**Hand-over after the customer visit: screwdriving machine**

The customer makes assembly equipment and sells it from a catalogue to small electronics and appliance shops. He wants a dual-head, dual-table automatic screwdriving machine on its own cabinet, about 200 a year. One operator unloads and loads one table while the machine works at the other. Either head must be able to serve either table.

The first job is a flat plastic housing, 112 x 120 x 9 mm, with four holes on a 90 x 80 mm rectangle. An 8 mm hole through its floor lies 46 and 22 mm off its middle lines, and it may be pressed down on a 12 mm boss 37 mm from its middle. It takes 3 x 6 mm thread-forming screws with PH1 recess and 5.6 mm heads. The heads finish 2 mm deep in 7 mm wells. Screws arrive loose, in bulk. Other jobs will follow, so whatever holds the work must be exchangeable.

What he asks for:

- 10 kg payload on each table.
- Tightening torque set per screw, from 0.2 to 2.0 N m.
- One screw every 3 s from each head over its own table.
- Return to a taught position within 0.1 mm.
- Work loaded standing, at 800 to 1,000 mm above the floor.
- A bay 1.6 m wide, 0.9 m deep and 1.6 m high when running, cords included.
- No more than 170 kg. Shop staff must be able to move it over a level floor without lifting gear, and it must then stand firm.
- 230 V single phase through an IEC 60320 C14 inlet, rated input 500 W. Shop air is 0.5 to 0.7 MPa.
- An emergency stop that takes power off every drive. Neither head may sink when power goes.
- Dry indoor use. Screws will be dropped on the machine, and they must not reach mains parts.

Choice of processes and suppliers is open.

## Design

## What two tables and two heads ask of the layout

Loading must go on while screws are driven, so each table needs its own front-to-back axis. A table at the front must stand clear of the drivers. Each head needs its own sideways and vertical axes, and must cross to the far table.

| Choice | Taken | Alternative | Why it loses |
|---|---|---|---|
| Front-to-back motion | Each table runs on its own Y axis | Beam moves over fixed tables | It ties both heads to one Y position and moves over the operator's hands. It also carries 17 kg of heads plus the beam, against about 13 kg for a loaded table |
| Sideways motion | Both heads share one beam | Two separate X axes end to end | Each head would stop at the middle, and the far table's nearest holes lie 109 mm beyond it |
| Screw supply | Vacuum pick-up from a presenter on each side | Blowing screws down a tube | A screw only 6 mm long under a 5.6 mm head can tilt in the tube and jam |
| X and Y drive | Toothed belt, 72 mm a turn | 20 mm lead ball screw | 800 mm/s needs 2,400 rpm from a stepper; the belt needs 667 rpm |

## Heights, worked up from the work

The nest floor lies 897 mm above the floor. The raised nozzle stands at 1,010 mm, which clears the presenter's hopper at 992 mm by 18 mm. From there it is 100 mm down to a waiting screw, 104 mm to the housing and 113 mm to the nest floor. A 120 mm Z stroke covers all three.

At the front, the nest's rear edge stands 32 mm ahead of the spindle line.

## Two heads on one beam

Each head travels 600 mm. The left one reaches 235 mm right of centre and the farthest hole lies at 199 mm. The other head then waits at 365 mm, leaving the 130 mm that the controller keeps between them. The other way round, the left head waits at 330 mm, because at 365 mm its loose vacuum tubes touch the screen in its working place; the right one then reaches 330 - 130 = 200 mm. The controller lets the left head past 330 mm only to find its home, and first asks for the screen to be swung aside.

A head weighs about 8.4 kg. A 2 N m stepper on a 24-tooth pulley (11.46 mm pitch radius) holds 170 N. I count on 80 N at speed, which gives 80 / 8.4 = 9.5 m/s² before friction; I plan on 8.

The spindle stands 145 mm ahead of the rail seats, and the two 15 mm rails are 56 mm apart. If Z stalls at 330 N, each rail sees 330 x 145 / 56 = 850 N, or 430 N a block, with 330 / 4 = 83 N across it. That is small against a static rating of about 5,600 N a block for this guide size.

Both heads accelerating together push 134 N sideways. With stiff ends, each column gives 67 x 403³ / (12 x 69,000 x 123,000) = 0.04 mm.

## Low tables on one wide rail

The Y module is only 31 mm high, so its motor hangs under the deck. One 24 mm wide rail with two blocks replaces a pair of rails that would have to be set parallel.

The worst case is the right table. Its load sits 26 mm off the rail, and a stalled Z presses at an outer hole 71 mm off it: 98 x 0.026 + 330 x 0.071 = 26 N m, shared by two blocks.

Under the deck, one 19 mm steel bar with free ends would sag 98 x 235² x (3 x 754 - 4 x 235) / (6 x 210,000 x 10,975) = 0.5 mm with 10 kg on both tables. Three such bars carry the Y beds, and posts under the beds bring in the two lower bars as well.

## A driver that follows the screw

The 0.64 N m servo works through a 5:1 reducer: 0.64 x 5 x 0.9 = 2.9 N m at 600 rpm. At 2 N m the 4 mm blade sees 16 x 2,000 / (π x 4³) = 160 MPa; the thinner PH1 tip sees more and has to be tested.

The whole driver floats 15 mm on a small guide. Its 27 N weight and a spring of 11 to 26 N press the bit home, so Z need not match the thread's feed.

The 11 mm nozzle cannot enter a 7 mm well. It stands on the housing and slides back up to 8 mm while the bit runs on. The screw's head seats on the nozzle's 5 mm bore, where a vacuum of 0.06 MPa holds it with up to 1.2 N.

Z uses a ball screw because a 1.2 N m motor holds about 330 N through it, against 105 N on a 24-tooth belt pulley. A 20 mm lead runs back under load, so its motor has a power-off brake.

## Holding the housing

The nest locates the housing with 0.15 mm play a side, and its walls flare by 30° above that. A peg admits it one way round only. A 25 mm swing clamp pulls 0.5 x π/4 x (25² - 12²) = 189 N before losses. Its pad meets the work halfway through the 10 mm pull.

## Pieces at 200 machines a year

This volume suits extruded profiles, laser-cut sheet and milled plate. None of the pieces made for the machine is cast or moulded.

| Pieces | Material | Process and what it asks |
|---|---|---|
| Cabinet frame | Mild steel S235 tube | Sawn, rails drilled in a jig, welded; vent holes in the side rails |
| Doors, head covers, duct | Steel DC01 | Laser and brake |
| Base sides, fascia, columns, beam, Y housings | Aluminium 6063-T6 | Extruded; on beam and Y housings, rail seat and shoulder milled in one set-up |
| Deck strips, carriages, head plates, driver brackets | Aluminium 6061-T6 | Laser-cut or milled plate |
| Y saddles | Aluminium 6061-T6 | Slices of extrusion, faced, pocketed and drilled |
| Spindle shafts | 42CrMo4 | Turned, socket broached, hardened, ground |
| Nozzles | Stainless 420 | Turned, hardened, ground |
| Vacuum bodies | Stainless 303 | Turned, two flats milled |
| Fixture plates; nests | Phenolic laminate; acetal | Milled, the fixture base from both sides |

Motors, reducers, guides, ball screws, belts, clamp cylinders, presenters, chains and drives are bought.

## Cables, stop circuit and dropped screws

Head cables rise inside the columns and pass through one chain a head, 20 links of 30 mm. Two smaller chains take clamp air and switch leads to the tables.

The stop button opens a safety relay. That drops the contactor feeding the motor supply, both servo drives and the presenters' outlets; fed ahead of it, the presenters would run on through a stop. Separately, it opens the servos' safe torque off and the motor supply's remote off. The brakes close, and a valve vents clamps and ejectors.

Apart from the presenters and the spindles' 230 V servos, whose power plugs hang beside the heads, the mains units sit under the deck. Its strips meet with 0.3 mm gaps, and rubber seals close the two cable holes in the centre strip. Foam packs the bushes in the upright faces: beside a 5 mm lead in a 14.4 mm bore, 9.4 mm would stay open to a 5.6 mm screw head.

## Building and servicing

1. Weld the cabinet; fit feet, casters and doors.
2. Build the base with its electrics tray and set it on rubber mounts.
3. Fit deck, Y modules, fixtures and presenter shelves.
4. Dowel and screw the columns, then add the finished beam.
5. Build up the heads on their carriages; add the screen, then lay cables and tubes, and pack the bushes in the upright faces with foam.

For a bit change, one screw frees the vacuum body and the bit pulls out downward. A Y module lifts out with its bed and motor, and returns on two dowels. The side decks lift clear of the rear panel and slide out over it to open the electrics.

## Check against the brief

| Target | Verdict |
|---|---|
| Either head serves either table | Left head met: reach 235 mm to the right, farthest hole 199 mm. Right head to be tested: its 200 mm to the left leaves 1 mm, and only while the left head's swinging tubes stay off the screen; if they don't, the screen must move outward |
| 10 kg a table | To be tested: guide load worked out above, sag estimated at 0.1 mm |
| 0.2 to 2.0 N m | To be tested: 2.9 N m is available, but the bit's tip has to stand 2.0 N m, and reducer and seal friction may blur 0.2 N m |
| 3 s a screw | To be tested. Z 1.25 + X 0.65 + driving 0.45 + seating 0.2 = about 2.6 s |
| 0.1 mm return | To be tested; one encoder count is 72 / 4,000 = 0.018 mm, and belt stretch adds to it |
| Loading at 800 to 1,000 mm | Met: 897 mm |
| Loading one table while the other works | Open: the layout allows it, but hands need the guarding first |
| Bay 1.6 x 0.9 x 1.6 m | Met as drawn: about 1.37 x 0.81 x 1.44 m with the screen in its working place. Still open with the guarding asked for below, and with the mains cord and air hose, whose bends are not drawn and have to be added |
| 170 kg | Estimated at 150 kg as drawn; to be weighed with guarding and the moved brakes |
| Moves, then stands firm | To be tested: the casters hang 1 mm clear until the feet are screwed up, but their load rating and the tipping when rolled are not proven |
| Exchangeable work holder | Met: four screws hold the nest |
| 230 V, C14, 500 W | Voltage and inlet met. Mean input to be tested; all six axes at full output would briefly draw 540 W, without the spindles |
| Air 0.5 to 0.7 MPa | Clamp sized at 0.5 MPa; to be tested |
| Emergency stop, no sinking head | Missed in part: axes, spindles and presenters lose power, but a head sinks if its Z belt breaks; see below. Holding the heads on whole belts is to be tested |
| Dropped screws | Met at the deck, with 0.3 mm joints and sealed cable holes. To be tested at the upright faces, where foam packs the bushes round their cables, and in the presenters and the servos' power plugs, which run on 230 V |
| Dry indoor use | Met for a dry room: sheet and tube steel is painted or zinc-plated, and guides and ball screws must be kept oiled |

Weak spots and limits that stay open:

- No guard or light curtain protects the loading side. Before sale it needs a risk assessment and guarding that keeps hands away from moving tables, clamps and heads; stopping distances have to be worked out, as only 0.09 m of the bay's depth is left.
- The Z brake acts through a toothed belt. If that belt breaks, the head sinks. The brake must sit on the ball screw itself and close when the belt breaks; how the break is sensed, and the room and weight this takes in the head, have to be worked out.
- A head that crosses to the far table needs about 3.3 s a screw.
- Holes more than 200 mm left of centre are out of the right head's reach; the customer has yet to say whether later jobs need them.
- Larger screws need their own nozzle and bit.
- Nest screws thread into laminate, which will wear with frequent changes. The fixture top must get metal thread inserts, which the model lacks.
- The beam's threads are drilled through its own rails, so a spare rail may not match them; for spares to fit, every beam must be drilled to a jig instead.

The model that follows lacks the guarding, the moved brakes and the thread inserts, and release waits for all three. The foam in the bushes is not drawn or listed there either; it is cut to fit once the cables are laid.

design.py (build123d, millimetres) builds the pieces and their assembly, and ends with product, the parts list, where each made piece names the folder of its shop programs. Its other words: bodies: what moves as one, the first standing still; joins: how the copies of a body hold; joints: a tree, each at 0 in the pose drawn; stops: copies that meet at the end of a range; loops: pins that close a linkage; couples: gears, screws, belts and cables; springs: their two ends; cables: drawn only; order: each copy with the way it comes from, and how far; show: about six seconds of the product at work; carries: the load of its use; yearly: how many are made in a year; spec: the ratings, loads, sizes and flows of such a product; drives: what moves each axis; tools: tool points with their payload. Part 1 of 6:

FILE: design.py
"""Dual-head, dual-table automatic screwdriving machine on its cabinet."""
import functools
import math
from collections import defaultdict, namedtuple
from contextlib import contextmanager

from build123d import *


X, Y, Z = Vector(1, 0, 0), Vector(0, 1, 0), Vector(0, 0, 1)
HERE, HALF_TURN, CUT, BOTH = Location(), Rot(0, 0, 180), Mode.SUBTRACT, (-1, 1)

# Stock sheet and plate
GAUGE_18, GAUGE_16, GAUGE_14 = 1.21, 1.52, 1.9
PLATE_5, PLATE_6, PLATE_8, PLATE_10, PLATE_13 = 4.76, 6.35, 7.94, 9.53, 12.7
EDGE_BREAK = 0.3  # chamfer on the cut edges that a hand meets

# Cabinet
CAB_HALF, CAB_DEPTH, CAB_BOTTOM, CAB_TOP = 375, 700, 90, 596
TUBE, TUBE_WALL, TUBE_R = 38.1, 1.6, 3
FRAME_TOP, OPENING_HALF, POST_X = CAB_TOP - GAUGE_14, CAB_HALF - TUBE, CAB_HALF - TUBE / 2
POST_Y, RAIL_Z = (TUBE / 2, CAB_DEPTH - TUBE / 2), (CAB_BOTTOM + TUBE / 2, FRAME_TOP - TUBE / 2)
DOOR_GAP, DOOR_DEPTH, DOOR_Z, DOOR_SWING = 2.5, 22, sum(RAIL_Z) / 2, 131
DOOR_WIDTH, DOOR_HEIGHT = OPENING_HALF - 1.5 * DOOR_GAP, RAIL_Z[1] - RAIL_Z[0] - TUBE - 2 * DOOR_GAP
PIVOT_INSET, PIVOT_Y = 26, 13
PIVOT_X = OPENING_HALF - DOOR_GAP - PIVOT_INSET
LATCH_X = 49 - DOOR_WIDTH / 2
CASTER_X, CASTER_Y, CASTER_TRAIL, CASTER_WHEEL, CASTER_DROP = 218, 36, 26, 63, 51
CASTER_PLATE = 4
MOUNT_X, MOUNT_Y = 322, (150, 560)

# Base
BASE_HALF, BASE_FRONT, BASE_BOTTOM, DECK = 407, 57, 634, 735
BASE_REAR = 700
SIDE_WIDTH, SIDE_BANDS = 30, (660, 705)
BASE_INNER, BASE_MIDDLE, TRAY_Z = BASE_HALF - SIDE_WIDTH, sum(SIDE_BANDS) / 2, BASE_BOTTOM - GAUGE_16
CROSS_BAR, DECK_BAR_Y = 19.05, (68, 380, 612)
DECK_BAR_Z, FOOT_BAR_Z = DECK - PLATE_6 - CROSS_BAR / 2, BASE_BOTTOM + CROSS_BAR / 2
PROP_X, PROP_Z, DECK_GAP = -48, (BASE_BOTTOM + CROSS_BAR, DECK - PLATE_6), 0.3
FASCIA_NOSE, FASCIA_KNEE, FASCIA_STEP, FASCIA_RECESS, FASCIA_SLOPE, FASCIA_WALL = 13, 699, 664, 27, 42, 2.5
FASCIA_RUN = (DECK - FASCIA_KNEE) / math.tan(math.radians(FASCIA_SLOPE))
BUTTON_X, KEYPAD_X, STOP_X = [47 * k for k in range(-3, 4)], -286, 348
ROCKER_Y, OUTLET_Y, REGULATOR_X, REGULATOR_Y, LEAD_HOLE_Y = 128, 168, -438, 167, (375, 530)
FAN_X, INLET_X, OUTLET_X = (-290, 30), 310, -348
INLET_WINDOW, OUTLET_WINDOW = (28, 21), (32.5, 24.8)  # cut-outs for IEC 60320 C14 and sheet F

# Columns and beam. The beam's own axes: x along it, y up, z forward from the face of its web.
COLUMN_WIDTH, COLUMN_Y, COLUMN_RIBS = 30, (421, 505), (437, 489)
BEAM_HALF, BEAM_Z, BEAM_EDGE, WEB_Y = BASE_HALF + COLUMN_WIDTH, 1155, 47, 467
LEDGE, LEDGE_EDGE, X_RAIL_OFFSET, X_BELT_OFFSET = 32, 20.5, 28, 15
BEAM_COVER_Z, BEAM_COVER_HALF = (59, 62.5), 37.5
RIB_Y, RIB_HALF, RIB_Z, RIB_GAP = 26, 5, 53.5, 2  # ribs behind the beam's cover
DUCT_HALF, DUCT_REAR, DUCT_HOLE, COLUMN_HOLE_Z, SWITCH_HOLE = 430, 567, (334, 528), 1020, 12.5

# Axes: where they stand, and their travel
HEAD_X, X_OUTER, X_TRAVEL = (-163, 316), 365, 600
TABLE_Y, Y_FRONT, Y_TRAVEL = 376, 172, 400  # at the front the whole nest stands ahead of the drivers
Z_TRAVEL, FLOAT_TRAVEL, NOZZLE_TRAVEL, CLAMP_SWING, CLAMP_PULL = 120, 15, 8, 90, 10
OVERTRAVEL = 4  # from where a home sensor switches to the buffer

# Belt drives, HTD 3M
BELT_PITCH, PULLEY_TEETH, PULLEY_R, FLANGE_R, BELT_BACK = 3, 24, 11.08, 13.5, 1.2
BELT_Z, X_CENTRES, Y_CENTRES, Z_CENTRES = (4.75, 19.75), 708, 531, 75
X_IDLER, Y_IDLER, X_GRIP_OFFSET, Y_GRIP_OFFSET, GRIP_HALF, GRIP_SUNK = 312, 131, 17, 8, 21, 3
VANE_HALF, VANE_Y, VANE_Z, VANE_GAP = 18, (PULLEY_R - 1, PULLEY_R + 1), (5, 13), 6.5  # home vane on each grip; z from the sensor's foot
X_GRIP_INSIDE, Y_GRIP_INSIDE = 4, VANE_Y[1]
FORK_HALF, FORK_GAP, FORK_TAIL, FORK_END, IDLER_BEARING_Z = 11, (3, 21.5), 12, 50, (7.25, 12.25)
FORK_LOCK, FORK_ANCHOR, TAKE_UP, LET_OFF = 32, 40, 4, 2  # an X belt needs 1.3 of the take-up for its stretch and its length's tolerance
BEARING_SEAT, FLOATING_SEAT = 15.99, 16.01  # M7 and H7 bores for a ball bearing of 16 outside
DOWEL_FIT, UNDER_REAM, CLINCH_HOLE = 0.02, 0.5, {3: 4.2, 4: 5.4, 5: 6.4}  # dowel holes are reamed this much under size to hold, or over size to slip; holes for self-clinching nuts
STEPPER, STEPPER_HOLES, STEPPER_PILOT, STEPPER_FLANGE = 57, 47.14, 38.1, 5  # NEMA 23
SCREW_LEAD, REDUCTION = 20, 5

# Profile guides
Guide = namedtuple("Guide", "rail_w rail_h block_w block_l height across along hole")
MGN15, MGW12, MGN12 = Guide(15, 10, 32, 42, 16, 25, 20, 3.5), Guide(24, 8.5, 40, 46, 14, 28, 15, 4.5), Guide(12, 8, 27, 45, 13, 20, 20, 3.5)
BLOCK_OFFSET, X_RAIL_LENGTH, Y_RAIL_LENGTH, Z_RAIL_LENGTH, RAIL_PITCH = 24, 840, 510, 235, 40
RAIL_SHOULDER, SEAT_STOCK = 2, 0.5  # each rail's seat and the shoulder that it is set against are milled in one set-up
BUMPER_R, BUMPER_HEIGHT, BUFFER = 5, 12, 20  # a buffer takes 2.7 J, a head at full speed, in 6.4 mm at 850 N
HEAD_BUMPER = 15  # two meet end to end between the heads, and take 5.4 J in 11 mm at 980 N

# Y modules: x from their middle, z from the deck
MODULE_X, MODULE_HALF, MODULE_HEIGHT, MODULE_Y = 142, 56.5, 31, (75, 694)
MODULE_FLOOR, MODULE_LAND, MODULE_WALL, Y_RAIL_X, Y_BELT_X = 3, 7, 13, -14, 26
Y_LAND = (Y_RAIL_X - MGW12.rail_w / 2, Y_RAIL_X + MGW12.rail_w / 2 + 2)
SADDLE_HALF, SADDLE_INSIDE, SADDLE_END, SADDLE_FOOT, SADDLE_Z, SADDLE_TOP, SADDLE_EAR = 68, 40.5, 48, 14, (21, 27.5), 39, 58
SADDLE_NOTCH = (Y_BELT_X - FLANGE_R - 1, Y_BELT_X + FLANGE_R + 1), (-SADDLE_END - 9, -17), (SADDLE_Z[0] - 1, SADDLE_Z[1]), 4.5  # passes the idler
FORK_NOTCH = (Y_BELT_X - FORK_HALF, Y_BELT_X + FORK_HALF), (MODULE_Y[0] - 9, Y_IDLER + 15), (-0.5, MODULE_FLOOR), 4.5

# Fixtures: from the middle of the posts, on the table plate, x outward
FIXTURE_X, FIXTURE_Z, FIXTURE_HALF = 154, DECK + SADDLE_TOP + PLATE_8, 88
LOWER_PLATE, POST_LENGTH, UPPER_PLATE, NEST_FLOOR = 10, 87, 12, 6
NEST_Z = LOWER_PLATE + POST_LENGTH + UPPER_PLATE
FIXTURE_POSTS = [(66 * a, 78 * b) for a in BOTH for b in BOTH] + [(0, 0)]
FIXTURE_DOWELS = [(MODULE_X - FIXTURE_X, 42 * b) for b in BOTH]
CLAMP_X, CLAMP_HOLES, PILLAR_LENGTH, CLAMP_ARM_Z, CLAMP_REACH = -93, 14, 54, 85, 56
KEY_HALF, KEY_DEPTH = 5.05, 3  # slot in the clamp arm for the flats of the rod
WORK_HOLES = [(45 * a, 40 * b) for a in BOTH for b in BOTH]
WORK_HALF, WORK_HEIGHT, WORK_WELL, WORK_KEY = (56, 60), 9, 2, (-46, 22)  # a flat housing, its screws sunk in wells
NEST_PLAY, NEST_WALL, NEST_BLOCKS, NEST_FLARE, NEST_CORNER = 0.15, 6, (9, 14), 30, 3  # above its upright walls the pocket flares to lead the work in

# Heads: from the spindle axis, at the height of the beam's middle
SPINDLE_Y = 290
COVER_HALF, COVER_Y, COVER_Z, COVER_NOTCH = 48, (33, 112, 188), (-90, 154, 281), 32
COVER_BEND, COVER_SLOT, COVER_HOLE_Y, CAP_HOLE_X = 4, (72, 14), 113, 35
VENT_Y, VENT_Z = (132, 174), (226, 240, 254, 268)
HEAD_HALF, HEAD_FACE, HEAD_Z = COVER_HALF - GAUGE_16, 103, (-87, 245)
HEAD_BACK, MOTOR_PLATE_TOP = HEAD_FACE + PLATE_10, HEAD_Z[1] + PLATE_8
CARRIAGE_Z, EAR_Y = (LEDGE + MGN15.height, 56, WEB_Y - SPINDLE_Y - HEAD_BACK), 42.75
Z_RAIL_X, Z_BLOCKS, SCREW_X, SCREW_Y, NUT_Z, THRUST_Z = 22, (60, 120), -26, 80, (68, 96), 231
Z_MOTOR_Y, Z_PULLEY = SCREW_Y + math.sqrt(Z_CENTRES ** 2 - SCREW_X ** 2), 258
Z_STOP, Z_FLAG, Z_FLAG_LENGTH, FLOAT_FLAG = (-37, 95), (-5, 138), 18, (31, 22)
Z_ANVIL = NUT_Z[0] - BUMPER_HEIGHT - Z_TRAVEL - OVERTRAVEL
GROMMETS = [(41 * a, HEAD_BACK, 103) for a in BOTH]
SLIDE_BACK, SLIDE_Z = HEAD_FACE - MGN15.height, (2, 142)
SLIDE_FACE = SLIDE_BACK - PLATE_8
CARRIER_BACK = SLIDE_FACE - MGN12.height
CARRIER_FACE = CARRIER_BACK - 10
FLOAT_X, FLOAT_Z, SPRING_Y, SPRING_Z = 8, 30, CARRIER_BACK - 5, (50, 97, 105)
BRACKET_HALF, BRACKET_Z, PILLAR_OFFSET, REDUCER_Z, SERVO_Z, SERVO_LENGTH = 32, (-9, 10), 25.5, 70, 140, 107
VACUUM_Z, PORT_Z, NOZZLE_Z, HANGER_HALF, HANGER_Y = (-92, -59, -57), -82, (-145, -67), 10.5, (11, 41)
HANGER_Z = VACUUM_Z[2] + PLATE_8
SPINDLE_BEARING_Z, SPINDLE_D, SPINDLE_Z, SPINDLE_NOSE, CROSS_PIN_Z = (-2, 3), 7.99, (-31, 24), 11, 17.5
SOCKET_Z, SOCKET_FLATS, BIT_LENGTH, BIT_GROOVE = (-26.5, -17), 6.4, 127, 9.5  # ISO 1173 E 6.3 bit
BIT_TIP, RING_Z, RING_WIRE, RING_GROOVE = SOCKET_Z[1] - BIT_LENGTH, -24.8, 0.7, (8.9, 0.8)
COUPLING_D, COUPLING_Z, TONGUE, SHAFT_KEY = 26, (11, 28, 31, 53), (6, 3), 5
SPIGOT_D, SPIGOT_TOP, SPIGOT_GROOVE, BODY_FLAT = 11.97, -49.5, (11, 3.6), (8.5, -68)
NOZZLE_D, WAIST_D, WAIST_Z, SPRING_WELL = 10.97, 8.6, (-86, -72), 14  # a round land each side of the waist guides the nozzle over 25
VACUUM_BOW = [(166, 15), (143, -49), (84, -87)], [(161, 24), (139, -39), (84, -76)]  # the twin tubes of each head, outward and up: slack for the whole stroke of Z

# Shelves and presenters: y from the line of the spindles
SHELF_LOW, SHELF_POST, SHELF_POSTS = 748, 58, [(x, 42 * b) for x in (283, 523) for b in BOTH]
SHELF_TOP = SHELF_LOW + SHELF_POST + 2 * PLATE_10
SHELF_SHIFT, POST_FLATS = 5, (7, 14)  # slots in shelf and riser set the pick point on the spindles' line, and its height
FEEDER_X, FEEDER_LENGTH, FEEDER_HALF, FEEDER_HEIGHT, NOSE_LENGTH, NOSE_HEIGHT = 278, 252, 76, 167, 88, 86
DISC_X, DISC_R, PICK_R, TRACK_Z = 23, 17, 15, 82

# Screen and its arm
SCREEN_BOX, SCREEN_AT, SCREEN_YAW, SCREEN_TILT, SCREEN_LEAD = (264, 197, 72), (-647, 253, 1111), 5.5, 6, -25
ARM_X, ARM_Y, ARM_Z, ARM_LENGTH, KNUCKLE, KNUCKLE_R, ARM_BAR, FRICTION_WASHER = -458, 486, 1111, 163, 31.75, 10, 19.05, 1.6
ARM_BAR_Z, ARM_SWING, SCREEN_SWING = KNUCKLE / 2 + FRICTION_WASHER, (-90, 0), (-202, 15)
STOP_PIN, STOP_PIN_R, STOP_LUG = 5, 17, 7  # a pin and a lug at each hinge keep the screen out of the left head's way

# Cable chains
Chain = namedtuple("Chain", "name pitch width height links camber")
X_CHAIN, Y_CHAIN = Chain("X chain", 30, 30, 20, 20, 3), Chain("Y chain", 20, 20, 14, 19, 0)
X_CHAIN_FOOT, X_CHAIN_PIN, X_CHAIN_BENDS, CHAIN_LANE = 246, (40, 242), (27, 34), 34
Y_CHAIN_X, Y_CHAIN_FOOT, Y_CHAIN_HOLE, Y_CHAIN_RISE, Y_CHAIN_BEND, CHAIN_LIMIT, CHAIN_LIFT = 26, 406, 52, 74.64, 30, 36, 0.3
TABLE_TUBE, TABLE_LEAD = (4, 3.5, -1.5), (2.5, 2, 2.6)  # a pair of each in a Y chain: diameter, and place across and up

# Cable holes, each with a bush
CABLE_HOLE = {"sensor": 5.5, "head": 15, "side": 16, "deck": 25, "column": 22, "base": 25, "duct": 40}

# Electrics on the tray
STEP_DRIVES = [(x, y) for y in (229, 353) for x in (-325, -243, -161)]
SERVO_DRIVES, EJECTORS, DUMP_VALVE = [(80, 465), (222, 465)], [(-204, 112), (-90, 112)], (-204, 82)
SUPPLY_48, SUPPLY_24, CONTROLLER, MAINS_FILTER, MANIFOLD, DIN_RAIL = (-246, 486), (-80, 478), (-55, 265), (310, 640), (-305, 108), (280, 270)
BOARD_AT, BOARD_SIZE, BOARD_HOLES, STANDOFF = (90, 265), (130, 90), [(60 * a, 40 * b) for a in BOTH for b in BOTH], 10
FRONT_INPUTS = ["vacuum 1", "vacuum 2", *[f"button {n}" for n in range(1, 8)]]
REAR_INPUTS = ["presenter 1", "X1", "Z1", "float 1", "Y1", "Y2", "float 2", "Z2", "X2", "presenter 2"]
CLAMP_INPUTS = [f"clamp {n} {state}" for n in (1, 2) for state in ("shut", "open")]
BOARD_INPUTS = {name: (11.5 * (k - (max(len(row), 6) - 1) / 2), y) for row, y in ((FRONT_INPUTS, -32), (CLAMP_INPUTS, -19), (REAR_INPUTS, 32)) for k, name in enumerate(row)}
BOARD_PLUGS = {**BOARD_INPUTS, "supply": (-56, 0), "controller": (-8, 0), "valves": (56, -12), "brake 1": (56, 3), "brake 2": (56, 14), "stop loop": (56, -28)}

PITCH = {3: 0.5, 4: 0.7, 5: 0.8, 6: 1, 8: 1.25, 16: 2}
CLEARANCE = {3: 3.4, 4: 4.5, 4.2: 4.8, 5: 5.5, 6: 6.6, 8: 9}
CAP_HEAD = {3: 5.5, 4: 7, 5: 8.5, 6: 10, 8: 13}
HEX_KEY = {3: 2.5, 4: 3, 5: 4, 6: 5, 8: 6}
STANDARD = {"Cap": "ISO4762 M", "Button": "ISO7380 M", "Flat": "ISO10642 M", "Set": "ISO4026 M", "Tapping": "TAPPING "}


def frame(at, z=Z, x=None):
    return (Plane(at, z_dir=z) if x is None else Plane(at, x_dir=x, z_dir=z)).location


def point(place, at=(0, 0, 0)):
    return [round(v, 4) for v in (place * Pos(*at)).position]


def heading(place, way):
    return [round(v, 6) for v in (place * Pos(*way)).position - place.position]


def about(half, middle=0):
    return middle - half, middle + half


def corners(x, y, z):
    return [(a * x, b * y, z) for a in BOTH for b in BOTH]


class Bolts(namedtuple("Bolts", "kind d length seats")):
    """A pattern of screws. Each seat lies under a head, with z out of the hole."""

    def on(self, *places):
        return self._replace(seats=[place * seat for place in places for seat in self.seats])

    def seen_from(self, place):
        return self.on(place.inverse())


def bolts(kind, d, length, out, points):
    return Bolts(kind, d, length, [frame(p, out) for p in points])


# Where the sub-assemblies stand
DOORS = [frame((s * (DOOR_WIDTH + DOOR_GAP) / 2, 0, DOOR_Z), -Y, s * X) for s in BOTH]
CASTERS = [Pos(s * CASTER_X, y, CAB_BOTTOM - PLATE_6) for y in (CASTER_Y, CAB_DEPTH - CASTER_Y) for s in BOTH]
CASTER_TURNS = [Rot(0, 0, turn) for turn in (55, 140, 315, 225)]
PANEL = Pos(0, FASCIA_NOSE + FASCIA_RUN / 2, (FASCIA_KNEE + DECK) / 2) * Rot(FASCIA_SLOPE, 0, 0)
REAR = frame((0, BASE_REAR + GAUGE_16, BASE_MIDDLE), Y, X)
OUTLET, INLET, REAR_OUTLET = frame((BASE_HALF, OUTLET_Y, BASE_MIDDLE), X, Y), REAR * Pos(INLET_X, 0), REAR * Pos(OUTLET_X, 0)
BEAM = frame((0, WEB_Y, BEAM_Z), -Y, X)
X_DRIVE, Y_DRIVE = Pos(X_IDLER, X_BELT_OFFSET), frame((Y_BELT_X, Y_IDLER, 0), Z, -Y)
X_MOTOR, Y_MOTOR = X_DRIVE * Pos(-X_CENTRES, 0, -PLATE_6), Y_DRIVE * Pos(-Y_CENTRES, 0, -PLATE_6)
X_RAILS = [frame((0, s * X_RAIL_OFFSET, LEDGE), Z, -Y) for s in BOTH]
X_BLOCKS = [rail * Pos(0, s * BLOCK_OFFSET) for rail in X_RAILS for s in BOTH]
X_GRIP, Y_GRIP = Pos(X_GRIP_OFFSET, X_BELT_OFFSET - PULLEY_R), frame((Y_BELT_X - PULLEY_R, Y_GRIP_OFFSET, 0), Z, -Y)
X_SWITCH, Y_SWITCH = Pos(X_GRIP_OFFSET - VANE_HALF - X_OUTER, X_BELT_OFFSET), frame((Y_BELT_X, Y_FRONT + Y_GRIP_OFFSET - VANE_HALF, MODULE_FLOOR), Z, Y)
X_BUFFER, MEETING_BUMPER = (frame((s * COVER_HALF, 0, 52), s * X) for s in BOTH)
MODULES, SIDE_DECKS = ([Pos(s * x, 0, DECK) for s in BOTH] for x in (MODULE_X, (MODULE_X + MODULE_HALF + BASE_INNER) / 2))
Y_RAIL = Pos(Y_RAIL_X, Y_FRONT + Y_TRAVEL / 2, MODULE_LAND)
Y_BLOCKS = [Pos(Y_RAIL_X, s * BLOCK_OFFSET, MODULE_LAND) for s in BOTH]
Y_END_STOPS = [Y_RAIL * Pos(1, s * (Y_TRAVEL / 2 + OVERTRAVEL + SADDLE_END + BUFFER)) * turn for s, turn in zip(BOTH, (HERE, HALF_TURN))]
STOP_BUFFERS = [frame((6 * s, 0, 16), Y) for s in BOTH]
TABLE_TO_FIXTURE = Pos(FIXTURE_X - MODULE_X, 0, FIXTURE_Z - DECK)
CLAMP = Pos(CLAMP_X, 0, LOWER_PLATE + PILLAR_LENGTH)
CLAMP_SWITCHES = [Rot(0, 0, 20 * s) * Pos(0, 0, 40 + s * CLAMP_PULL / 2) for s in BOTH]
CHAIN_BRACKETS = [Pos(Y_CHAIN_X + Y_CHAIN.width / 2 + 2 - FIXTURE_X, s * (Y_CHAIN_FOOT - TABLE_Y + 20), LOWER_PLATE) for s in BOTH]
Y_CHAIN_END_Z = DECK + CHAIN_LIFT + Y_CHAIN.height / 2 + Y_CHAIN_RISE
HEAD_TO_CARRIAGE = frame((0, WEB_Y - SPINDLE_Y, 0), -Y, X)
Z_RAIL = frame((Z_RAIL_X, HEAD_FACE, HEAD_Z[0] + 1 + Z_RAIL_LENGTH / 2), -Y, X)
Z_BLOCK_PLACES = [frame((Z_RAIL_X, HEAD_FACE, z), -Y, X) for z in Z_BLOCKS]
Z_END_STOP, NUT_BUMPER = frame((Z_RAIL_X, HEAD_FACE, SLIDE_Z[1] + OVERTRAVEL + BUFFER), -Y, -X), frame((*Z_STOP, NUT_Z[0]), -Z)
Z_SWITCH, FLOAT_SWITCH = frame((Z_FLAG[0], HEAD_FACE, Z_FLAG[1]), -Y, Z), frame((FLOAT_FLAG[0], SLIDE_FACE, FLOAT_FLAG[1]), -Y, -Z)
SCREW_AXIS, Z_MOTOR = Pos(SCREW_X, SCREW_Y), Pos(0, Z_MOTOR_Y, HEAD_Z[1])
FLOAT_BLOCK = frame((FLOAT_X, SLIDE_FACE, FLOAT_Z), -Y, X)
FLOAT_RAIL = FLOAT_BLOCK * Pos(0, FLOAT_TRAVEL / 2)
SHELVES = [Pos(0, SPINDLE_Y) * HALF_TURN, Pos(0, SPINDLE_Y)]
FEEDER = Pos(FEEDER_X, 0, SHELF_TOP)
SHELF_STOPS = [FEEDER, FEEDER * Pos(FEEDER_LENGTH, 0) * HALF_TURN]
SHOULDER, ELBOW = Pos(ARM_X, ARM_Y, ARM_Z), Pos(ARM_X - ARM_LENGTH, ARM_Y, ARM_Z) * Rot(0, 0, SCREEN_YAW)
SCREEN = Pos(*SCREEN_AT) * Rot(0, 0, SCREEN_YAW) * Rot(90 - SCREEN_TILT, 0, 0)
SCREEN_BACK = Plane(SCREEN * Pos(0, 0, -SCREEN_BOX[2]))
NECK_LENGTH = (ELBOW.position - SCREEN_BACK.origin).dot(SCREEN_BACK.z_dir) / Vector(*heading(ELBOW, Y)).dot(SCREEN_BACK.z_dir)
NECK_END = Pos(0, -NECK_LENGTH) * Rot(90 - SCREEN_TILT, 0, 0)
NECK_SEAT = SCREEN.inverse() * ELBOW * NECK_END
CAP_HOLES = [(s * CAP_HOLE_X, Z_MOTOR_Y, COVER_Z[1]) for s in BOTH]

# Dowels that square the gantry to the tables and centre the nozzle on the spindle
MODULE_DOWELS = [(5, y) for y in DECK_BAR_Y[1:]]
COLUMN_DOWELS = [[(s * BASE_HALF, y, z) for y, z in zip(about(14, sum(COLUMN_Y) / 2), SIDE_BANDS)] for s in BOTH]
BEAM_DOWELS = [(s * (BASE_HALF + COLUMN_WIDTH / 2), COLUMN_RIBS[0], BEAM_Z - BEAM_EDGE) for s in BOTH]
HANGER_DOWELS = [(5.5 * s, sum(HANGER_Y) / 2 - 11.5 * s) for s in BOTH]

# Screw patterns of the cabinet and base
CASTER_BOLTS = bolts("Button", 6, 10, -Z, corners(25.5, 25.5, -CASTER_PLATE))
BACK_BOLTS = bolts("Tapping", 4.2, 9.5, Y, [(x, CAB_DEPTH + GAUGE_18, z) for x in (-300, 0, 300) for z in RAIL_Z])
CATCH_BOLTS = bolts("Tapping", 4.2, 9.5, -Z, [(s * 36, DOOR_DEPTH + 7, FRAME_TOP - TUBE - 3) for s in BOTH])
MOUNT_BOLTS = bolts("Cap", 8, 12, -Z, [(s * MOUNT_X, y, FRAME_TOP - TUBE_WALL) for s in BOTH for y in MOUNT_Y])
BAR_BOLTS = Bolts("Cap", 6, 16, [frame((s * (BASE_INNER + 3), 0, 0), s * X) for s in BOTH])
DECK_BARS, FOOT_BARS = [Pos(0, y, DECK_BAR_Z) for y in DECK_BAR_Y], [Pos(0, y, FOOT_BAR_Z) for y in MOUNT_Y]
BED_BOLTS = bolts("Flat", 4, 12, Z, [(48 * s, y, 0) for s in BOTH for y in DECK_BAR_Y])
DECK_BOLTS = bolts("Flat", 4, 12, Z, [(62 * s, y, 0) for s in BOTH for y in DECK_BAR_Y[1:]])
PROP_LOW_BOLTS = bolts("Cap", 4, 20, -Z, [(PROP_X, y, BASE_BOTTOM + 4.4 - DECK) for y in MOUNT_Y])
PROP_TOP_BOLTS = bolts("Flat", 4, 12, Z, [(PROP_X, y, 0) for y in MOUNT_Y])
TRAY_BOLTS = bolts("Button", 4, 8, -Z, [(s * (BASE_HALF - 15), y, TRAY_Z) for s in BOTH for y in (80, 380, 680)])
REAR_BOLTS = bolts("Button", 4, 10, Y, [(s * (BASE_HALF - 7), BASE_REAR + GAUGE_16, z) for s in BOTH for z in SIDE_BANDS])
FASCIA_PORTS = [(53, 730.5), (18.5, 678), (32.5, 640), (82, SIDE_BANDS[0]), (82, SIDE_BANDS[1])]
FASCIA_BOLTS = [bolts("Button", 3, 8, s * X, [(s * (BASE_HALF + GAUGE_16), y, z) for y, z in FASCIA_PORTS]) for s in BOTH]
COLUMN_BOLTS = [bolts("Cap", 6, 35, s * X, [(s * (BEAM_HALF - 6.5), y, z) for y in COLUMN_RIBS for z in SIDE_BANDS]) for s in BOTH]
REGULATOR_BOLTS = bolts("Button", 4, 10, -X, [(-BASE_HALF - GAUGE_14, y, SIDE_BANDS[1]) for y in about(27, REGULATOR_Y)])
SOCKET_BOLTS, OUTLET_BOLTS = (bolts(*size, Z, [(s * 20, 0, 3) for s in BOTH]) for size in (("Button", 3, 6), ("Tapping", 2.9, 9.5)))
FAN_BOLTS = bolts("Button", 4, 10, Z, [(s * 25, s * 25, 0) for s in BOTH])
LUG, EARTH_X = 0.8, 250  # paint is masked under each earth lug
TRAY_EARTH, FRAME_EARTH = (bolts("Button", 4, 6, Z, [(EARTH_X, y, z + LUG)]) for y, z in ((660, BASE_BOTTOM), (MOUNT_Y[1], PROP_Z[0])))
PANEL_EARTH = Bolts("Button", 4, 8, [frame((EARTH_X - 15, BASE_REAR + GAUGE_16 + LUG, BASE_MIDDLE), Y, -Z)])
INNER_LUG = PANEL_EARTH.seats[0] * frame((0, 0, -LUG - GAUGE_16), -Z, -X)
CABINET_EARTH = Bolts("Button", 4, 6, [frame((EARTH_X - 15, CAB_DEPTH + GAUGE_18 + LUG, 535), Y, Z)])
COLUMN_EARTH = Bolts("Button", 4, 6, [frame((s * (BASE_HALF + 8), COLUMN_Y[1] + LUG, 1060), Y, Z) for s in BOTH])
BEAM_EARTH, DUCT_EARTH = (Bolts("Button", 4, 6, [frame((300, y + LUG, z), Y, -Z)]) for y, z in ((COLUMN_Y[1], 1122), (DUCT_REAR, 1140)))
BOARD_BOLTS = bolts("Button", 3, 6, Z, [(x, y, 1.6) for x, y in BOARD_HOLES])
CASES = {  # width, length, height, and where they stand; each has a foot flange at both ends of its longer side
    "Stepper drive": (76, 118, 34, STEP_DRIVES), "Servo drive": (130, 160, 45, SERVO_DRIVES), "Motor supply": (225, 124, 41, [SUPPLY_48]),
    "Logic supply": (97, 129, 30, [SUPPLY_24]), "Controller": (116, 170, 32, [CONTROLLER]), "Mains filter": (84, 46, 30, [MAINS_FILTER]),
    "Valve manifold": (110, 56, 48, [MANIFOLD]), "Ejector": (80, 20, 36, EJECTORS), "Dump valve": (70, 22, 36, [DUMP_VALVE]), "DIN rail": (170, 35, 7.5, [DIN_RAIL])}
CASE_BOLTS = {name: bolts("Button", 3, 5, Z, [(s * (w / 2 - 5), 0, 1.5) if w > l else (0, s * (l / 2 - 5), 1.5) for s in BOTH]) for name, (w, l, _, _) in CASES.items()}

# Screw patterns of the axes. Every screw on a carriage, head or table, and every set screw, goes in with thread-locking fluid.
MOTOR_BOLTS = bolts("Cap", 4, 10, -Z, corners(STEPPER_HOLES / 2, STEPPER_HOLES / 2, -STEPPER_FLANGE))
FORK_BOLT = bolts("Cap", 5, 16, Z, [(FORK_LOCK, 0, FORK_TAIL - 2)])
JACK_SCREW = bolts("Set", 4, 12, X, [(FORK_ANCHOR + 14.5, 0, 5)])
PULLEY_SCREW, Z_PULLEY_SCREW = bolts("Set", 4, 5, X, [(8.5, 0, 6.4)]), bolts("Set", 4, 5, X, [(7.7, 0, 3.5)])
SWITCH_BOLTS = bolts("Button", 3, 6, Z, [(s * 6.5, 0, 2.2) for s in BOTH])
BUMPER_STUD = bolts("Set", 3, 5, Z, [(0, 0, 0)])
END_STOP_BOLTS = bolts("Cap", 5, 20, Z, [(6 * s, -15, 13.5) for s in BOTH])
X_RAIL_BOLTS = bolts("Cap", 3, 10, Z, [(0, RAIL_PITCH * k, 5) for k in range(-10, 11)])
Y_RAIL_BOLTS = bolts("Cap", 4, 10, Z, [(0, RAIL_PITCH * k, 4) for k in range(-6, 7)])
Z_RAIL_BOLTS = bolts("Cap", 3, 10, Z, [(0, RAIL_PITCH * (k + 0.5), 5) for k in range(-3, 3)])
FLOAT_RAIL_BOLTS = bolts("Cap", 3, 10, Z, [(0, 25 * s, 4.5) for s in BOTH])
BLOCK_BOLTS = {g: bolts("Cap", 3, length, Z, corners(g.across / 2, g.along / 2, g.height + length - 3.2)) for g, length in ((MGN15, 8), (MGW12, 6), (MGN12, 10))}
X_GRIP_BOLTS = bolts("Flat", 3, 12, Z, [(s * 12, 0, CARRIAGE_Z[1]) for s in BOTH])
Y_GRIP_BOLTS = bolts("Flat", 3, 10, Z, [(s * 12, 7, SADDLE_Z[1]) for s in BOTH])
HOUSING_BOLTS = bolts("Button", 4, 8, Z, [(x, y, MODULE_FLOOR) for x in (-35, 5) for y in (110, 300, 590)])
CAP_LOW_BOLTS = [bolts("Button", 4, 10, s * Y, [(a * 46, y + s * GAUGE_14, 7) for a in BOTH]) for s, y in zip(BOTH, MODULE_Y)]
CAP_HIGH_BOLTS = [bolts("Button", 3, 8, s * Y, [(a * 52, y + s * GAUGE_14, 26) for a in BOTH]) for s, y in zip(BOTH, MODULE_Y)]
TABLE_BOLTS = bolts("Cap", 4, 12, Z, corners(SADDLE_HALF - 5, 38, SADDLE_TOP + 3.5))
BEAM_CAP_PORTS = [(y, BEAM_Z + b * 39.5) for y in (447, 463) for b in BOTH] + [(y, z) for y in COLUMN_RIBS for z in (1050, 1082)]
BEAM_CAP_BOLTS = [bolts("Button", 5, 16, s * X, [(s * (BEAM_HALF + PLATE_6), y, z) for y, z in BEAM_CAP_PORTS]) for s in BOTH]
COVER_POSTS = corners(BEAM_HALF - 7, RIB_Y, LEDGE)
BEAM_COVER_BOLTS = bolts("Button", 4, 40, Z, [(x, y, BEAM_COVER_Z[1]) for x, y, _ in COVER_POSTS])
DUCT_BOLTS = bolts("Button", 4, 8, Z, [(x, 458, BEAM_Z + BEAM_EDGE + GAUGE_16) for x in (-390, -130, 130, 390)])
CHAIN_FOOT_BOLTS = bolts("Button", 3, 6, Z, [(x, 0, 2.5) for x in (-15, -24)])
X_CHAIN_FEET = [frame((s * X_CHAIN_FOOT, SPINDLE_Y + COVER_Y[2] + CHAIN_LANE * lane, BEAM_Z + BEAM_EDGE + GAUGE_16), Z, -s * X) for s, lane in zip(BOTH, (1.5, 0.5))]
Y_CHAIN_FEET = [frame((s * Y_CHAIN_X, Y_CHAIN_FOOT, DECK), Z, -Y) for s in BOTH]
X_CHAIN_BOLTS = [bolts("Cap", 3, length, Y, [(s * X_CHAIN_PIN[0], COVER_Y[2] + lane + 5, X_CHAIN_PIN[1] + z) for z in (18, 26.5)]) for s, lane, length in ((-1, CHAIN_LANE, 45), (1, 0, 10))]
Y_CHAIN_BOLTS = bolts("Cap", 3, 30, -X, [(-Y_CHAIN.width - 4, s * 5, Y_CHAIN_END_Z - FIXTURE_Z - LOWER_PLATE - 11) for s in BOTH])
CHAIN_BRACKET_BOLTS = bolts("Button", 4, 10, Z, [(14, s * 7, GAUGE_14) for s in BOTH])

# Screw patterns of the heads
HEAD_BOLTS = bolts("Cap", 4, 12, -Y, [(a * 41.5, HEAD_FACE + 4.4, b * EAR_Y) for a in BOTH for b in BOTH])
SCREW_FOOT_BOLTS = bolts("Cap", 4, 12, Y, [(x, HEAD_BACK - 4.4, HEAD_Z[0] + 6) for x in (-29, -18)])
Z_STOP_SCREW = bolts("Cap", 4, 45, -Z, [(*Z_STOP, Z_ANVIL - 45)])
NUT_BOLTS = bolts("Cap", 4, 16, Z, [(0, s * 16, NUT_Z[1] + 8) for s in BOTH])
NUT_BRACKET_BOLTS = bolts("Cap", 4, 10, -Y, [(-3, SLIDE_FACE + 4.4, z) for z in about(8, sum(NUT_Z) / 2)])
Z_FLAG_BOLTS = bolts("Button", 3, 6, Y, [(1.5, SLIDE_BACK + GAUGE_18, z) for z in about(4.5, Z_FLAG[1] - Z_FLAG_LENGTH / 2)])
THRUST_BOLTS = bolts("Cap", 3, 12, Z, corners(11.5, 11.5, MOTOR_PLATE_TOP - 3.3))
MOTOR_PLATE_BOLTS = bolts("Cap", 4, 12, Z, [(x, HEAD_FACE + PLATE_10 / 2, MOTOR_PLATE_TOP - 4.4) for x in (-36, 0, 36)])
SPRING_SEAT_BOLTS = bolts("Cap", 3, 16, -Y, [(x, SLIDE_FACE - 10, sum(NUT_Z) / 2) for x in about(6, FLOAT_X)])
SPRING_ROD = bolts("Set", 4, 8, Z, [(FLOAT_X, SPRING_Y, SPRING_Z[0])])
BRACKET_BOLTS = bolts("Cap", 5, 16, Y, [(x, CARRIER_BACK - 5.4, sum(BRACKET_Z) / 2) for x in (-2, 24)])
PILLAR_LOW_BOLTS = bolts("Cap", 4, 25, -Z, corners(PILLAR_OFFSET, PILLAR_OFFSET, BRACKET_Z[0] + 4.4))
PILLAR_TOP_BOLTS = bolts("Button", 4, 16, Z, corners(PILLAR_OFFSET, PILLAR_OFFSET, REDUCER_Z))
REDUCER_BOLTS = bolts("Button", 5, 12, -Z, [(x, y, REDUCER_Z - PLATE_6) for x, y in ((26, 0), (0, 26), (-26, 0), (0, -26))])  # 52 bolt circle
SERVO_BOLTS = bolts("Cap", 4, 16, Z, corners(24.75, 24.75, SERVO_Z + 7))  # 70 bolt circle
SUN_SCREW = bolts("Set", 4, 5, -Y, [(0, -11, SERVO_Z - 10)])
COUPLING_SCREW = bolts("Set", 4, 4, -Y, [(0, -COUPLING_D / 2, 46)])
NOZZLE_SCREW, VACUUM_PORT = bolts("Cap", 3, 4, -X, [(-BODY_FLAT[0], 0, WAIST_Z[1] - 1)]), bolts("Set", 5, 4, X, [(BODY_FLAT[0], 0, PORT_Z)])
HANGER_BOLTS = bolts("Cap", 4, 50, -Z, [(0, y, VACUUM_Z[2] + 4.4) for y in (19, 33)])
SPIGOT_SCREW = bolts("Cap", 3, 6, X, [(SPIGOT_GROOVE[0] / 2 + 6, 0, VACUUM_Z[2] + 4)])
HEAD_CAP_BOLTS = bolts("Button", 3, 8, Y, [(s * 12, COVER_Y[2], HEAD_Z[1] + PLATE_8 / 2) for s in BOTH])
HEAD_COVER_BOLTS = [bolts("Button", 3, 8, s * X, [(s * COVER_HALF, HEAD_FACE + PLATE_10 / 2, z) for z in (-72, 170)]) for s in BOTH]
FILTER_BOLTS = [bolts("Button", 3, 10, s * X, [(s * (COVER_HALF + 2), 124, HEAD_Z[1] + PLATE_8 / 2)]) for s in BOTH]

# Screw patterns of the fixtures, shelves and screen
WASHER, WASHER_FLOOR = 1.6, 3.5  # ISO 7089 washers spread the load on the laminate
FIXTURE_BOLTS = bolts("Cap", 6, 12, Z, corners(40, 60, WASHER_FLOOR + WASHER)).on(Pos(MODULE_X - FIXTURE_X, 0))
POST_LOW_BOLTS = bolts("Cap", 5, 16, -Z, [(x, y, 5.4) for x, y in FIXTURE_POSTS])
POST_TOP_BOLTS = bolts("Cap", 5, 16, Z, [(x, y, NEST_Z - 5.4) for x, y in FIXTURE_POSTS])
NEST_BOLTS = bolts("Flat", 4, 16, Z, corners(30, 40, NEST_Z + NEST_FLOOR))
RISER_LOW_BOLTS = bolts("Cap", 4, 16, -Z, corners(CLAMP_HOLES, CLAMP_HOLES, 4.4)).on(Pos(CLAMP_X, 0))
CYLINDER_BOLTS = bolts("Cap", 4, 25, Z, corners(CLAMP_HOLES, CLAMP_HOLES, 15.6))
CLAMP_ARM_BOLT = bolts("Cap", 6, 20, Z, [(0, 0, CLAMP_ARM_Z + 13)])
CLAMP_PAD = frame((CLAMP_REACH, 0, CLAMP_ARM_Z), -Z)
RISER_BOLTS = bolts("Cap", 5, 16, X, [(BASE_HALF + PLATE_13 - 5.4, s * 25, z) for s in BOTH for z in SIDE_BANDS])
SHELF_BOLTS = bolts("Cap", 5, 16, Z, [(BASE_HALF + PLATE_13 / 2, y, SHELF_LOW + PLATE_10 - 5.4) for y in (-30, 0, 30)])
SHELF_LOW_BOLTS = bolts("Cap", 5, 16, -Z, [(x, y, SHELF_LOW + 5.4) for x, y in SHELF_POSTS])
SHELF_TOP_BOLTS = bolts("Cap", 5, 16, Z, [(x, y, SHELF_TOP - 5.4) for x, y in SHELF_POSTS])
SHELF_STOP_BOLTS = bolts("Button", 4, 12, Z, [(-13, s * 55, 5) for s in BOTH])
FEEDER_SCREWS = [bolts("Set", 4, 6, s * Y, [(6, s * (FEEDER_HALF + 6), 8)]) for s in BOTH]
SENSOR_BOLT = bolts("Button", 3, 6, -X, [(-2, -22, NOSE_HEIGHT - 30)])
KNUCKLE_BOLTS = bolts("Flat", 4, 12, X, [(-BEAM_HALF - ARM_X, 0, s * 9) for s in BOTH])
HINGE_BOLT = bolts("Cap", 8, 90, Z, [(0, 0, ARM_BAR_Z + ARM_BAR + 5)])
NECK_BOLTS = bolts("Cap", 5, 16, Z, [(0, s * 9, GAUGE_14 + PLATE_6) for s in BOTH]).on(NECK_END)
SPREADER_BOLTS = bolts("Button", 4, 8, -Z, corners(37.5, 37.5, 0))  # VESA 75
SCREEN_BOLTS = bolts("Button", 3, 5, -Z, corners(92, 55, -GAUGE_18))
LID_BOLTS = [bolts("Button", 3, 6, s * Y, [(a * 100, s * SCREEN_BOX[1] / 2, 12 - SCREEN_BOX[2]) for a in BOTH]) for s in BOTH]
PENDANT_BOLTS = bolts("Button", 4, 8, X, [(BEAM_HALF + PLATE_6 + 3, ARM_Y, z) for z in (1138, 1152)])

# ---------------------------------------------------------------- Features

PIECES, HOLES, DRAWING = {}, defaultdict(list), []
ALUMINIUM, PROFILE, SHEET, STEEL, STAINLESS = "aluminium 6061-T6", "aluminium 6063-T6", "steel DC01", "mild steel S235", "stainless steel 303"
CABINET_GREY, MACHINE_GREY, BRIGHT, ORANGE, BLACK = "#bfc0c6 paint", "#cdd0d8 paint", "aluminium", "#b9662c plastic", "black plastic"


def listed(name, entry):
    """Enters a piece in the parts list; its holes and threads are noted as they are drawn."""
    PIECES[name] = entry

    def wrap(draw):
        @functools.cache
        def once():
            DRAWING.append(name)
            part = draw()
            DRAWING.pop()
            part.label = name
            return part
        return once
    return wrap


def made(name, material, finish):
    return listed(name, {"folder": name.lower().replace(" ", "_"), "material": material, "finish": finish})


def bought(name, sold_as, finish=None, grams=None, material=None, **more):
    entry = {"bought": sold_as, "finish": finish, "grams": grams, "material": material, **more}
    return listed(name, {k: v for k, v in entry.items() if v is not None})


def outline(points):
    """A face through the points; a third number rounds that corner."""
    with BuildSketch() as sketch:
        with BuildLine():
            Polyline(*[p[:2] for p in points], close=True)
        make_face()
        for radius in sorted({p[2] for p in points if len(p) > 2 and p[2]}):
            fillet([v for v in sketch.vertices() if any(p[2:] == (radius,) and math.dist(p[:2], (v.X, v.Y)) < 1e-6 for p in points)], radius)
    return sketch.sketch


def rectangle(u, v, r=0):
    return [(u[0], v[0], r), (u[1], v[0], r), (u[1], v[1], r), (u[0], v[1], r)]


def symmetric(half):
    return [*half, *[(-p[0], *p[1:]) for p in reversed(half)]]


def prism(axis, points, span, mode=Mode.ADD):
    """Extrudes an outline over a span of an axis. Its points are (y, z) for X, (x, z) for Y and (x, y) for Z."""
    plane, way = {"X": (Plane.YZ, X), "Y": (Plane.XZ, Y), "Z": (Plane.XY, Z)}[axis]
    extrude(Pos(way * min(span)) * (plane * outline(points)), abs(span[1] - span[0]), dir=way, mode=mode)


def block(x, y, z, r=0, axis="Z", mode=Mode.ADD):
    u, v, span = {"X": (y, z, x), "Y": (x, z, y), "Z": (x, y, z)}[axis]
    prism(axis, rectangle(u, v, r), span, mode)


def rods(points, way, d, length, mode=Mode.ADD):
    with Locations(*[frame(p, way) for p in points]):
        Cylinder(d / 2, length, align=(Align.CENTER, Align.CENTER, Align.MIN), mode=mode)


def disc(d, z, mode=Mode.ADD):
    rods([(0, 0, z[0])], Z, d, z[1] - z[0], mode)


def hexagon(flats, z, mode=Mode.ADD):
    prism("Z", [(flats / math.sqrt(3) * math.cos(k * math.pi / 3), flats / math.sqrt(3) * math.sin(k * math.pi / 3)) for k in range(6)], z, mode)


def turned(profile, mode=Mode.ADD):
    """Revolves the (radius, z) points about z."""
    revolve(Plane.XZ * outline([(0, profile[0][1]), *profile, (0, profile[-1][1])]), Axis.Z, mode=mode)


def groove(d, z):
    """Turns away what lies between two diameters."""
    revolve(Plane.XZ * outline(rectangle((d[0] / 2, d[1] / 2), z)), Axis.Z, mode=CUT)


def bar(d, z, edge=0.5):
    turned([(d / 2 - edge, z[0]), (d / 2, z[0] + edge), (d / 2, z[1] - edge), (d / 2 - edge, z[1])])


def folded(axis, path, thickness, span, radius=None):
    """Sheet with square bends. The path is its outside, and turns left at each bend."""
    radius = radius or thickness
    lefts = [Vector(a[1] - b[1], b[0] - a[0]).normalized() * thickness for a, b in zip(path, path[1:])]
    shifts = [lefts[0], *[a + b for a, b in zip(lefts, lefts[1:])], lefts[-1]]
    bent = [0 < k < len(path) - 1 for k in range(len(path))]
    outside = [(*p, (radius + thickness) * b) for p, b in zip(path, bent)]
    inside = [(p[0] + s.X, p[1] + s.Y, radius * b) for p, s, b in zip(path, shifts, bent)]
    prism(axis, outside + inside[::-1], span)


def pan(width, height, depth, thickness):
    """A face on z = 0 with four flanges folded back."""
    for axis, across, along in (("Y", width, height), ("X", height, width)):
        folded(axis, [(across / 2, -depth), (across / 2, 0), (-across / 2, 0), (-across / 2, -depth)], thickness, about(along / 2 - 2 * thickness))


def tube(axis, span):
    for half, r, mode in ((TUBE / 2, TUBE_R, Mode.ADD), (TUBE / 2 - TUBE_WALL, TUBE_R - TUBE_WALL, CUT)):
        prism(axis, rectangle(about(half), about(half), r), span, mode)


def walls(part, seat):
    """Where the line down from a seat enters and leaves the piece."""
    line = Axis(seat.position, heading(seat, -Z))
    depths = sorted({round((p - line.position).dot(line.direction), 4) for p, _ in part.part.find_intersection_points(line)})
    return list(zip(depths[::2], depths[1::2]))


def note_thread(start, end, d, pitch=None, male=False):
    PIECES[DRAWING[-1]].setdefault("threads", []).append({"male": male, "d": d, "pitch": pitch or PITCH[d], "from": list(start), "to": list(end)})

def cutter(kind, seat, d, top, bottom, through=False, **more):
    """The room of one drilled, reamed, bored, tapped, counterbored or countersunk step of a hole."""
    mouth = seat * Pos(0, 0, -top)
    HOLES[DRAWING[-1]].append({"kind": kind, "at": point(mouth), "way": heading(seat, -Z), "d": d, "depth": round(bottom - top, 4), "through": through, **more})
    down = Plane(mouth * Rot(180, 0, 0))
    return Solid.make_cone(d / 2, d / 2 - (bottom - top), bottom - top, down) if kind == "countersink" else Solid.make_cylinder(d / 2, bottom - top, down)


def holes(part, points, out, d, depth=None, kind="drill", lead_in=0):
    """Holes from points on a face: to a depth, or through the first wall."""
    tools = []
    for seat in (frame(p, out) for p in points):
        spans = [w for w in walls(part, seat) if w[1] > 0.01]
        bottom = depth or spans[0][1]
        tools.append(cutter(kind, seat, d, 0, bottom, not any(a < bottom < b - 0.01 for a, b in spans)))
        if lead_in:
            tools.append(cutter("countersink", seat, d + 2 * lead_in, 0, lead_in + 0.2))
    add(tools, mode=CUT)


def dowel_holes(points, out, d, depth):
    """Blind reamed holes; the drill goes further."""
    add([cutter("ream", frame(p, out), d, 0, depth) for p in points], mode=CUT)
    rods(points, -out, round(d - 0.2, 1), depth + UNDER_REAM, CUT)


def clearance(part, *patterns, d=None, reach=8, lead_in=0):
    """Clearance holes for the screws that pass the piece, sunk where a head lies under its face."""
    tools = []
    for b in patterns:
        size = d or CLEARANCE[b.d]
        for seat in b.seats:
            spans = [w for w in walls(part, seat) if w[0] < b.length and w[1] > -reach]
            if not spans or spans[-1][1] < 0.01:
                continue
            top = spans[0][0]
            tools.append(cutter("drill", seat, size, top, spans[-1][1], True))
            if b.kind == "Flat":
                tools.append(cutter("countersink", seat, 2.24 * b.d, 0, 0.62 * b.d))
            elif top < -0.01:
                room = CAP_HEAD[b.d] + (0.7 if b.d < 8 else 1)
                tools.append(cutter("counterbore", seat, room, top, 0))
                if lead_in:
                    tools.append(cutter("countersink", seat, room + 2 * lead_in, top, top + lead_in + 0.2))
    add(tools, mode=CUT)


def slotted(part, b, along, shift, head=None, washer=0):
    """Sunk slots, in which the screws can shift each way."""
    for seat in b.seats:
        top, bottom = walls(part, seat)[0]
        for width, floor in ((CLEARANCE[b.d], bottom), (head or CAP_HEAD[b.d] + 0.7, washer)):
            with BuildSketch(Plane(point(seat, (0, 0, -top)), x_dir=along, z_dir=heading(seat, Z))) as slot:
                SlotCenterToCenter(2 * shift, width)
            extrude(slot.sketch, floor - top, dir=heading(seat, -Z), mode=CUT)


def tapped(part, *patterns, pitch=None):
    """Threads for the screws that end in the piece: two pitches past the tip and drilled three further, or through."""
    tools = []
    for b in patterns:
        p = pitch or PITCH[b.d]
        for seat in b.seats:
            for top, bottom in [w for w in walls(part, seat) if w[0] < b.length - 0.5 and w[1] > 0.01][:1]:
                through = bottom < b.length + 5 * p + 0.3 * b.d + 0.8
                end = bottom if through else b.length + 2 * p
                tools.append(cutter("tap", seat, b.d, top, end, through, pitch=p))
                core = cutter("drill", seat, round(b.d - p + 0.01, 1), top, bottom if through else end + 3 * p, through)
                tools += [] if through else [core]
                note_thread(point(seat, (0, 0, -top)), point(seat, (0, 0, -end)), b.d, p)
    add(tools, mode=CUT)


def clinched(part, *patterns):
    """Holes for the self-clinching nuts that give thin sheet its threads."""
    for b in patterns:
        clearance(part, b, d=CLINCH_HOLE[b.d])


def inserts(b, top, bottom):
    """The tapped holes of a bought unit, between two depths under the screws' heads."""
    for seat in b.seats:
        rods([point(seat, (0, 0, -top))], heading(seat, -Z), b.d, bottom - top, CUT)
        note_thread(point(seat, (0, 0, -top)), point(seat, (0, 0, -bottom)), b.d)


def studs(points, way, d, length, pitch=None):
    rods(points, way, d, length)
    for p in points:
        note_thread(p, Vector(p) + way * length, d, pitch, True)


def threaded_bore(d, z, pitch=None):
    disc(d, z, CUT)
    note_thread((0, 0, z[1]), (0, 0, z[0]), d, pitch)


def tapped_ends(part, d, depth, length):
    tapped(part, bolts("Set", d, depth, -Z, [(0, 0, 0)]), bolts("Set", d, depth, Z, [(0, 0, length)]))


# ---------------------------------------------------------------- Cabinet

@made("Cabinet post", STEEL, CABINET_GREY)
def make_cabinet_post():
    with BuildPart() as p:
        tube("Z", (0, FRAME_TOP - CAB_BOTTOM - PLATE_5))
    return p.part


@made("Side rail", STEEL, CABINET_GREY)
def make_side_rail():
    with BuildPart() as p:
        tube("Y", about(CAB_DEPTH / 2 - TUBE))
        holes(p, [(0, 0, -TUBE / 2)], -Z, 4)  # vent for welding
    return p.part


def door_rail(up):
    with BuildPart() as p:
        tube("X", about(OPENING_HALF))
        holes(p, [(s * PIVOT_X, PIVOT_Y - POST_Y[0], up * TUBE / 2) for s in BOTH], up * Z, 8)
        if up < 0:
            holes(p, [(s.position.X, s.position.Y - POST_Y[0], -TUBE / 2) for s in CATCH_BOLTS.seats], -Z, 3.3)
    return p.part


@made("Sill rail", STEEL, CABINET_GREY)
def make_sill_rail():
    return door_rail(1)


@made("Lintel rail", STEEL, CABINET_GREY)
def make_lintel_rail():
    return door_rail(-1)


@made("Back rail", STEEL, CABINET_GREY)
def make_back_rail():
    with BuildPart() as p:
        tube("X", about(OPENING_HALF))
        holes(p, [(s.position.X, TUBE / 2, 0) for s in BACK_BOLTS.seats[::2]], Y, 3.3)
    return p.part


@made("Cross rail", STEEL, CABINET_GREY)
def make_cross_rail():  # carries two of the machine's mounts
    with BuildPart() as p:
        tube("X", about(OPENING_HALF))
        for up, d in ((1, CLEARANCE[8]), (-1, 14)):
            holes(p, [(s * MOUNT_X, 0, up * TUBE / 2) for s in BOTH], up * Z, d)
    return p.part


@made("Foot plate", STEEL, CABINET_GREY)
def make_foot_plate():
    with BuildPart() as p:
        block(about(TUBE / 2), about(TUBE / 2), (0, PLATE_5), TUBE_R)
        holes(p, [(0, 0, PLATE_5)], Z, 17)
    return p.part


@made("Caster bearer", STEEL, CABINET_GREY)
def make_caster_bearer():
    with BuildPart() as p:
        block(about(35), (2, CAB_DEPTH - 2), (0, PLATE_6), 3)
        tapped(p, CASTER_BOLTS.on(Pos(0, CASTER_Y), Pos(0, CAB_DEPTH - CASTER_Y)))
    return p.part


@made("Cabinet floor", SHEET, CABINET_GREY)
def make_cabinet_floor():
    with BuildPart() as p:
        x, y = OPENING_HALF - 4, TUBE + 4
        prism("Z", symmetric([(x, DOOR_DEPTH + 11), (x, y), (POST_X, y), (POST_X, CAB_DEPTH - y), (x, CAB_DEPTH - y), (x, POST_Y[1])]), (0, GAUGE_18))
    return p.part


@made("Cabinet top", SHEET, CABINET_GREY)
def make_cabinet_top():
    with BuildPart() as p:
        block(about(CAB_HALF), (0, CAB_DEPTH), (FRAME_TOP, CAB_TOP), TUBE_R)
        clearance(p, MOUNT_BOLTS)
    return p.part


@made("Cabinet side", SHEET, CABINET_GREY)
def make_cabinet_side():
    with BuildPart() as p:
        block(about(GAUGE_18 / 2), (TUBE, CAB_DEPTH - TUBE), (CAB_BOTTOM + TUBE, FRAME_TOP - TUBE), 1, "X")
    return p.part


@made("Cabinet back", SHEET, CABINET_GREY)
def make_cabinet_back():
    with BuildPart() as p:
        block(about(POST_X), (CAB_DEPTH, CAB_DEPTH + GAUGE_18), (CAB_BOTTOM + 8, FRAME_TOP - 8), 3, "Y")
        clearance(p, BACK_BOLTS)
        clinched(p, CABINET_EARTH)
    return p.part


def door(with_latch):
    with BuildPart() as p:
        pan(DOOR_WIDTH, DOOR_HEIGHT, DOOR_DEPTH, GAUGE_18)
        for s in BOTH:
            holes(p, [(DOOR_WIDTH / 2 - PIVOT_INSET, s * DOOR_HEIGHT / 2, -PIVOT_Y)], s * Y, CLINCH_HOLE[5])
        if with_latch:
            block(about(16, LATCH_X), about(41), (-2, 1), 2, mode=CUT)
            holes(p, [(LATCH_X, s * 47, 0) for s in BOTH], Z, 3.4)
    return p.part


@made("Left door", SHEET, CABINET_GREY)
def make_left_door():
    return door(False)


@made("Right door", SHEET, CABINET_GREY)
def make_right_door():
    return door(True)


# ---------------------------------------------------------------- Base

def base_side(s):
    """A hollow extrusion with a T-slot on top and two thick bands that take the screws."""
    def section(points):
        return [(s * (BASE_INNER + u), *rest) for u, *rest in points]

    span, k = (BASE_FRONT, BASE_REAR), s > 0
    with BuildPart() as p:
        slot = [(21, DECK), (21, DECK - 2), (23.5, DECK - 2), (23.5, DECK - 7), (12.5, DECK - 7), (12.5, DECK - 2), (15, DECK - 2), (15, DECK)]
        prism("Y", section([(0, BASE_BOTTOM), (SIDE_WIDTH, BASE_BOTTOM, 1), (SIDE_WIDTH, DECK, 1), *slot, (0, DECK)]), span)
        bands = [q for z in SIDE_BANDS for q in ((27, z - 5), (16, z - 5, 1), (16, z + 5, 1), (27, z + 5))]
        prism("Y", section([(3, BASE_BOTTOM + 4), (27, BASE_BOTTOM + 4), *bands, (27, DECK - 10), (3, DECK - 10)]), span, CUT)
        clearance(p, BAR_BOLTS._replace(seats=[BAR_BOLTS.seats[k]]).on(*DECK_BARS, *FOOT_BARS), reach=SIDE_WIDTH, lead_in=EDGE_BREAK)
        tapped(p, TRAY_BOLTS, REAR_BOLTS, FASCIA_BOLTS[k], COLUMN_BOLTS[k], RISER_BOLTS.on(SHELVES[k]), SOCKET_BOLTS.on(OUTLET) if k else REGULATOR_BOLTS)
        holes(p, [(s * BASE_HALF, sum(COLUMN_Y) / 2, BASE_MIDDLE)], s * X, CABLE_HOLE["base"], SIDE_WIDTH)
        holes(p, [(s * BASE_HALF, y, BASE_MIDDLE) for y in LEAD_HOLE_Y], s * X, CABLE_HOLE["side"], SIDE_WIDTH)
        dowel_holes(COLUMN_DOWELS[k], s * X, 5 - DOWEL_FIT, 9)
        if k:
            block((BASE_INNER, BASE_HALF), about(OUTLET_WINDOW[0] / 2, OUTLET_Y), about(OUTLET_WINDOW[1] / 2, BASE_MIDDLE), 3.5, "X", CUT)
            holes(p, [(BASE_HALF, ROCKER_Y, BASE_MIDDLE)], X, 20, SIDE_WIDTH)
    return p.part


@made("Left base side", PROFILE, MACHINE_GREY)
def make_left_base_side():
    return base_side(-1)


@made("Right base side", PROFILE, MACHINE_GREY)
def make_right_base_side():
    return base_side(1)
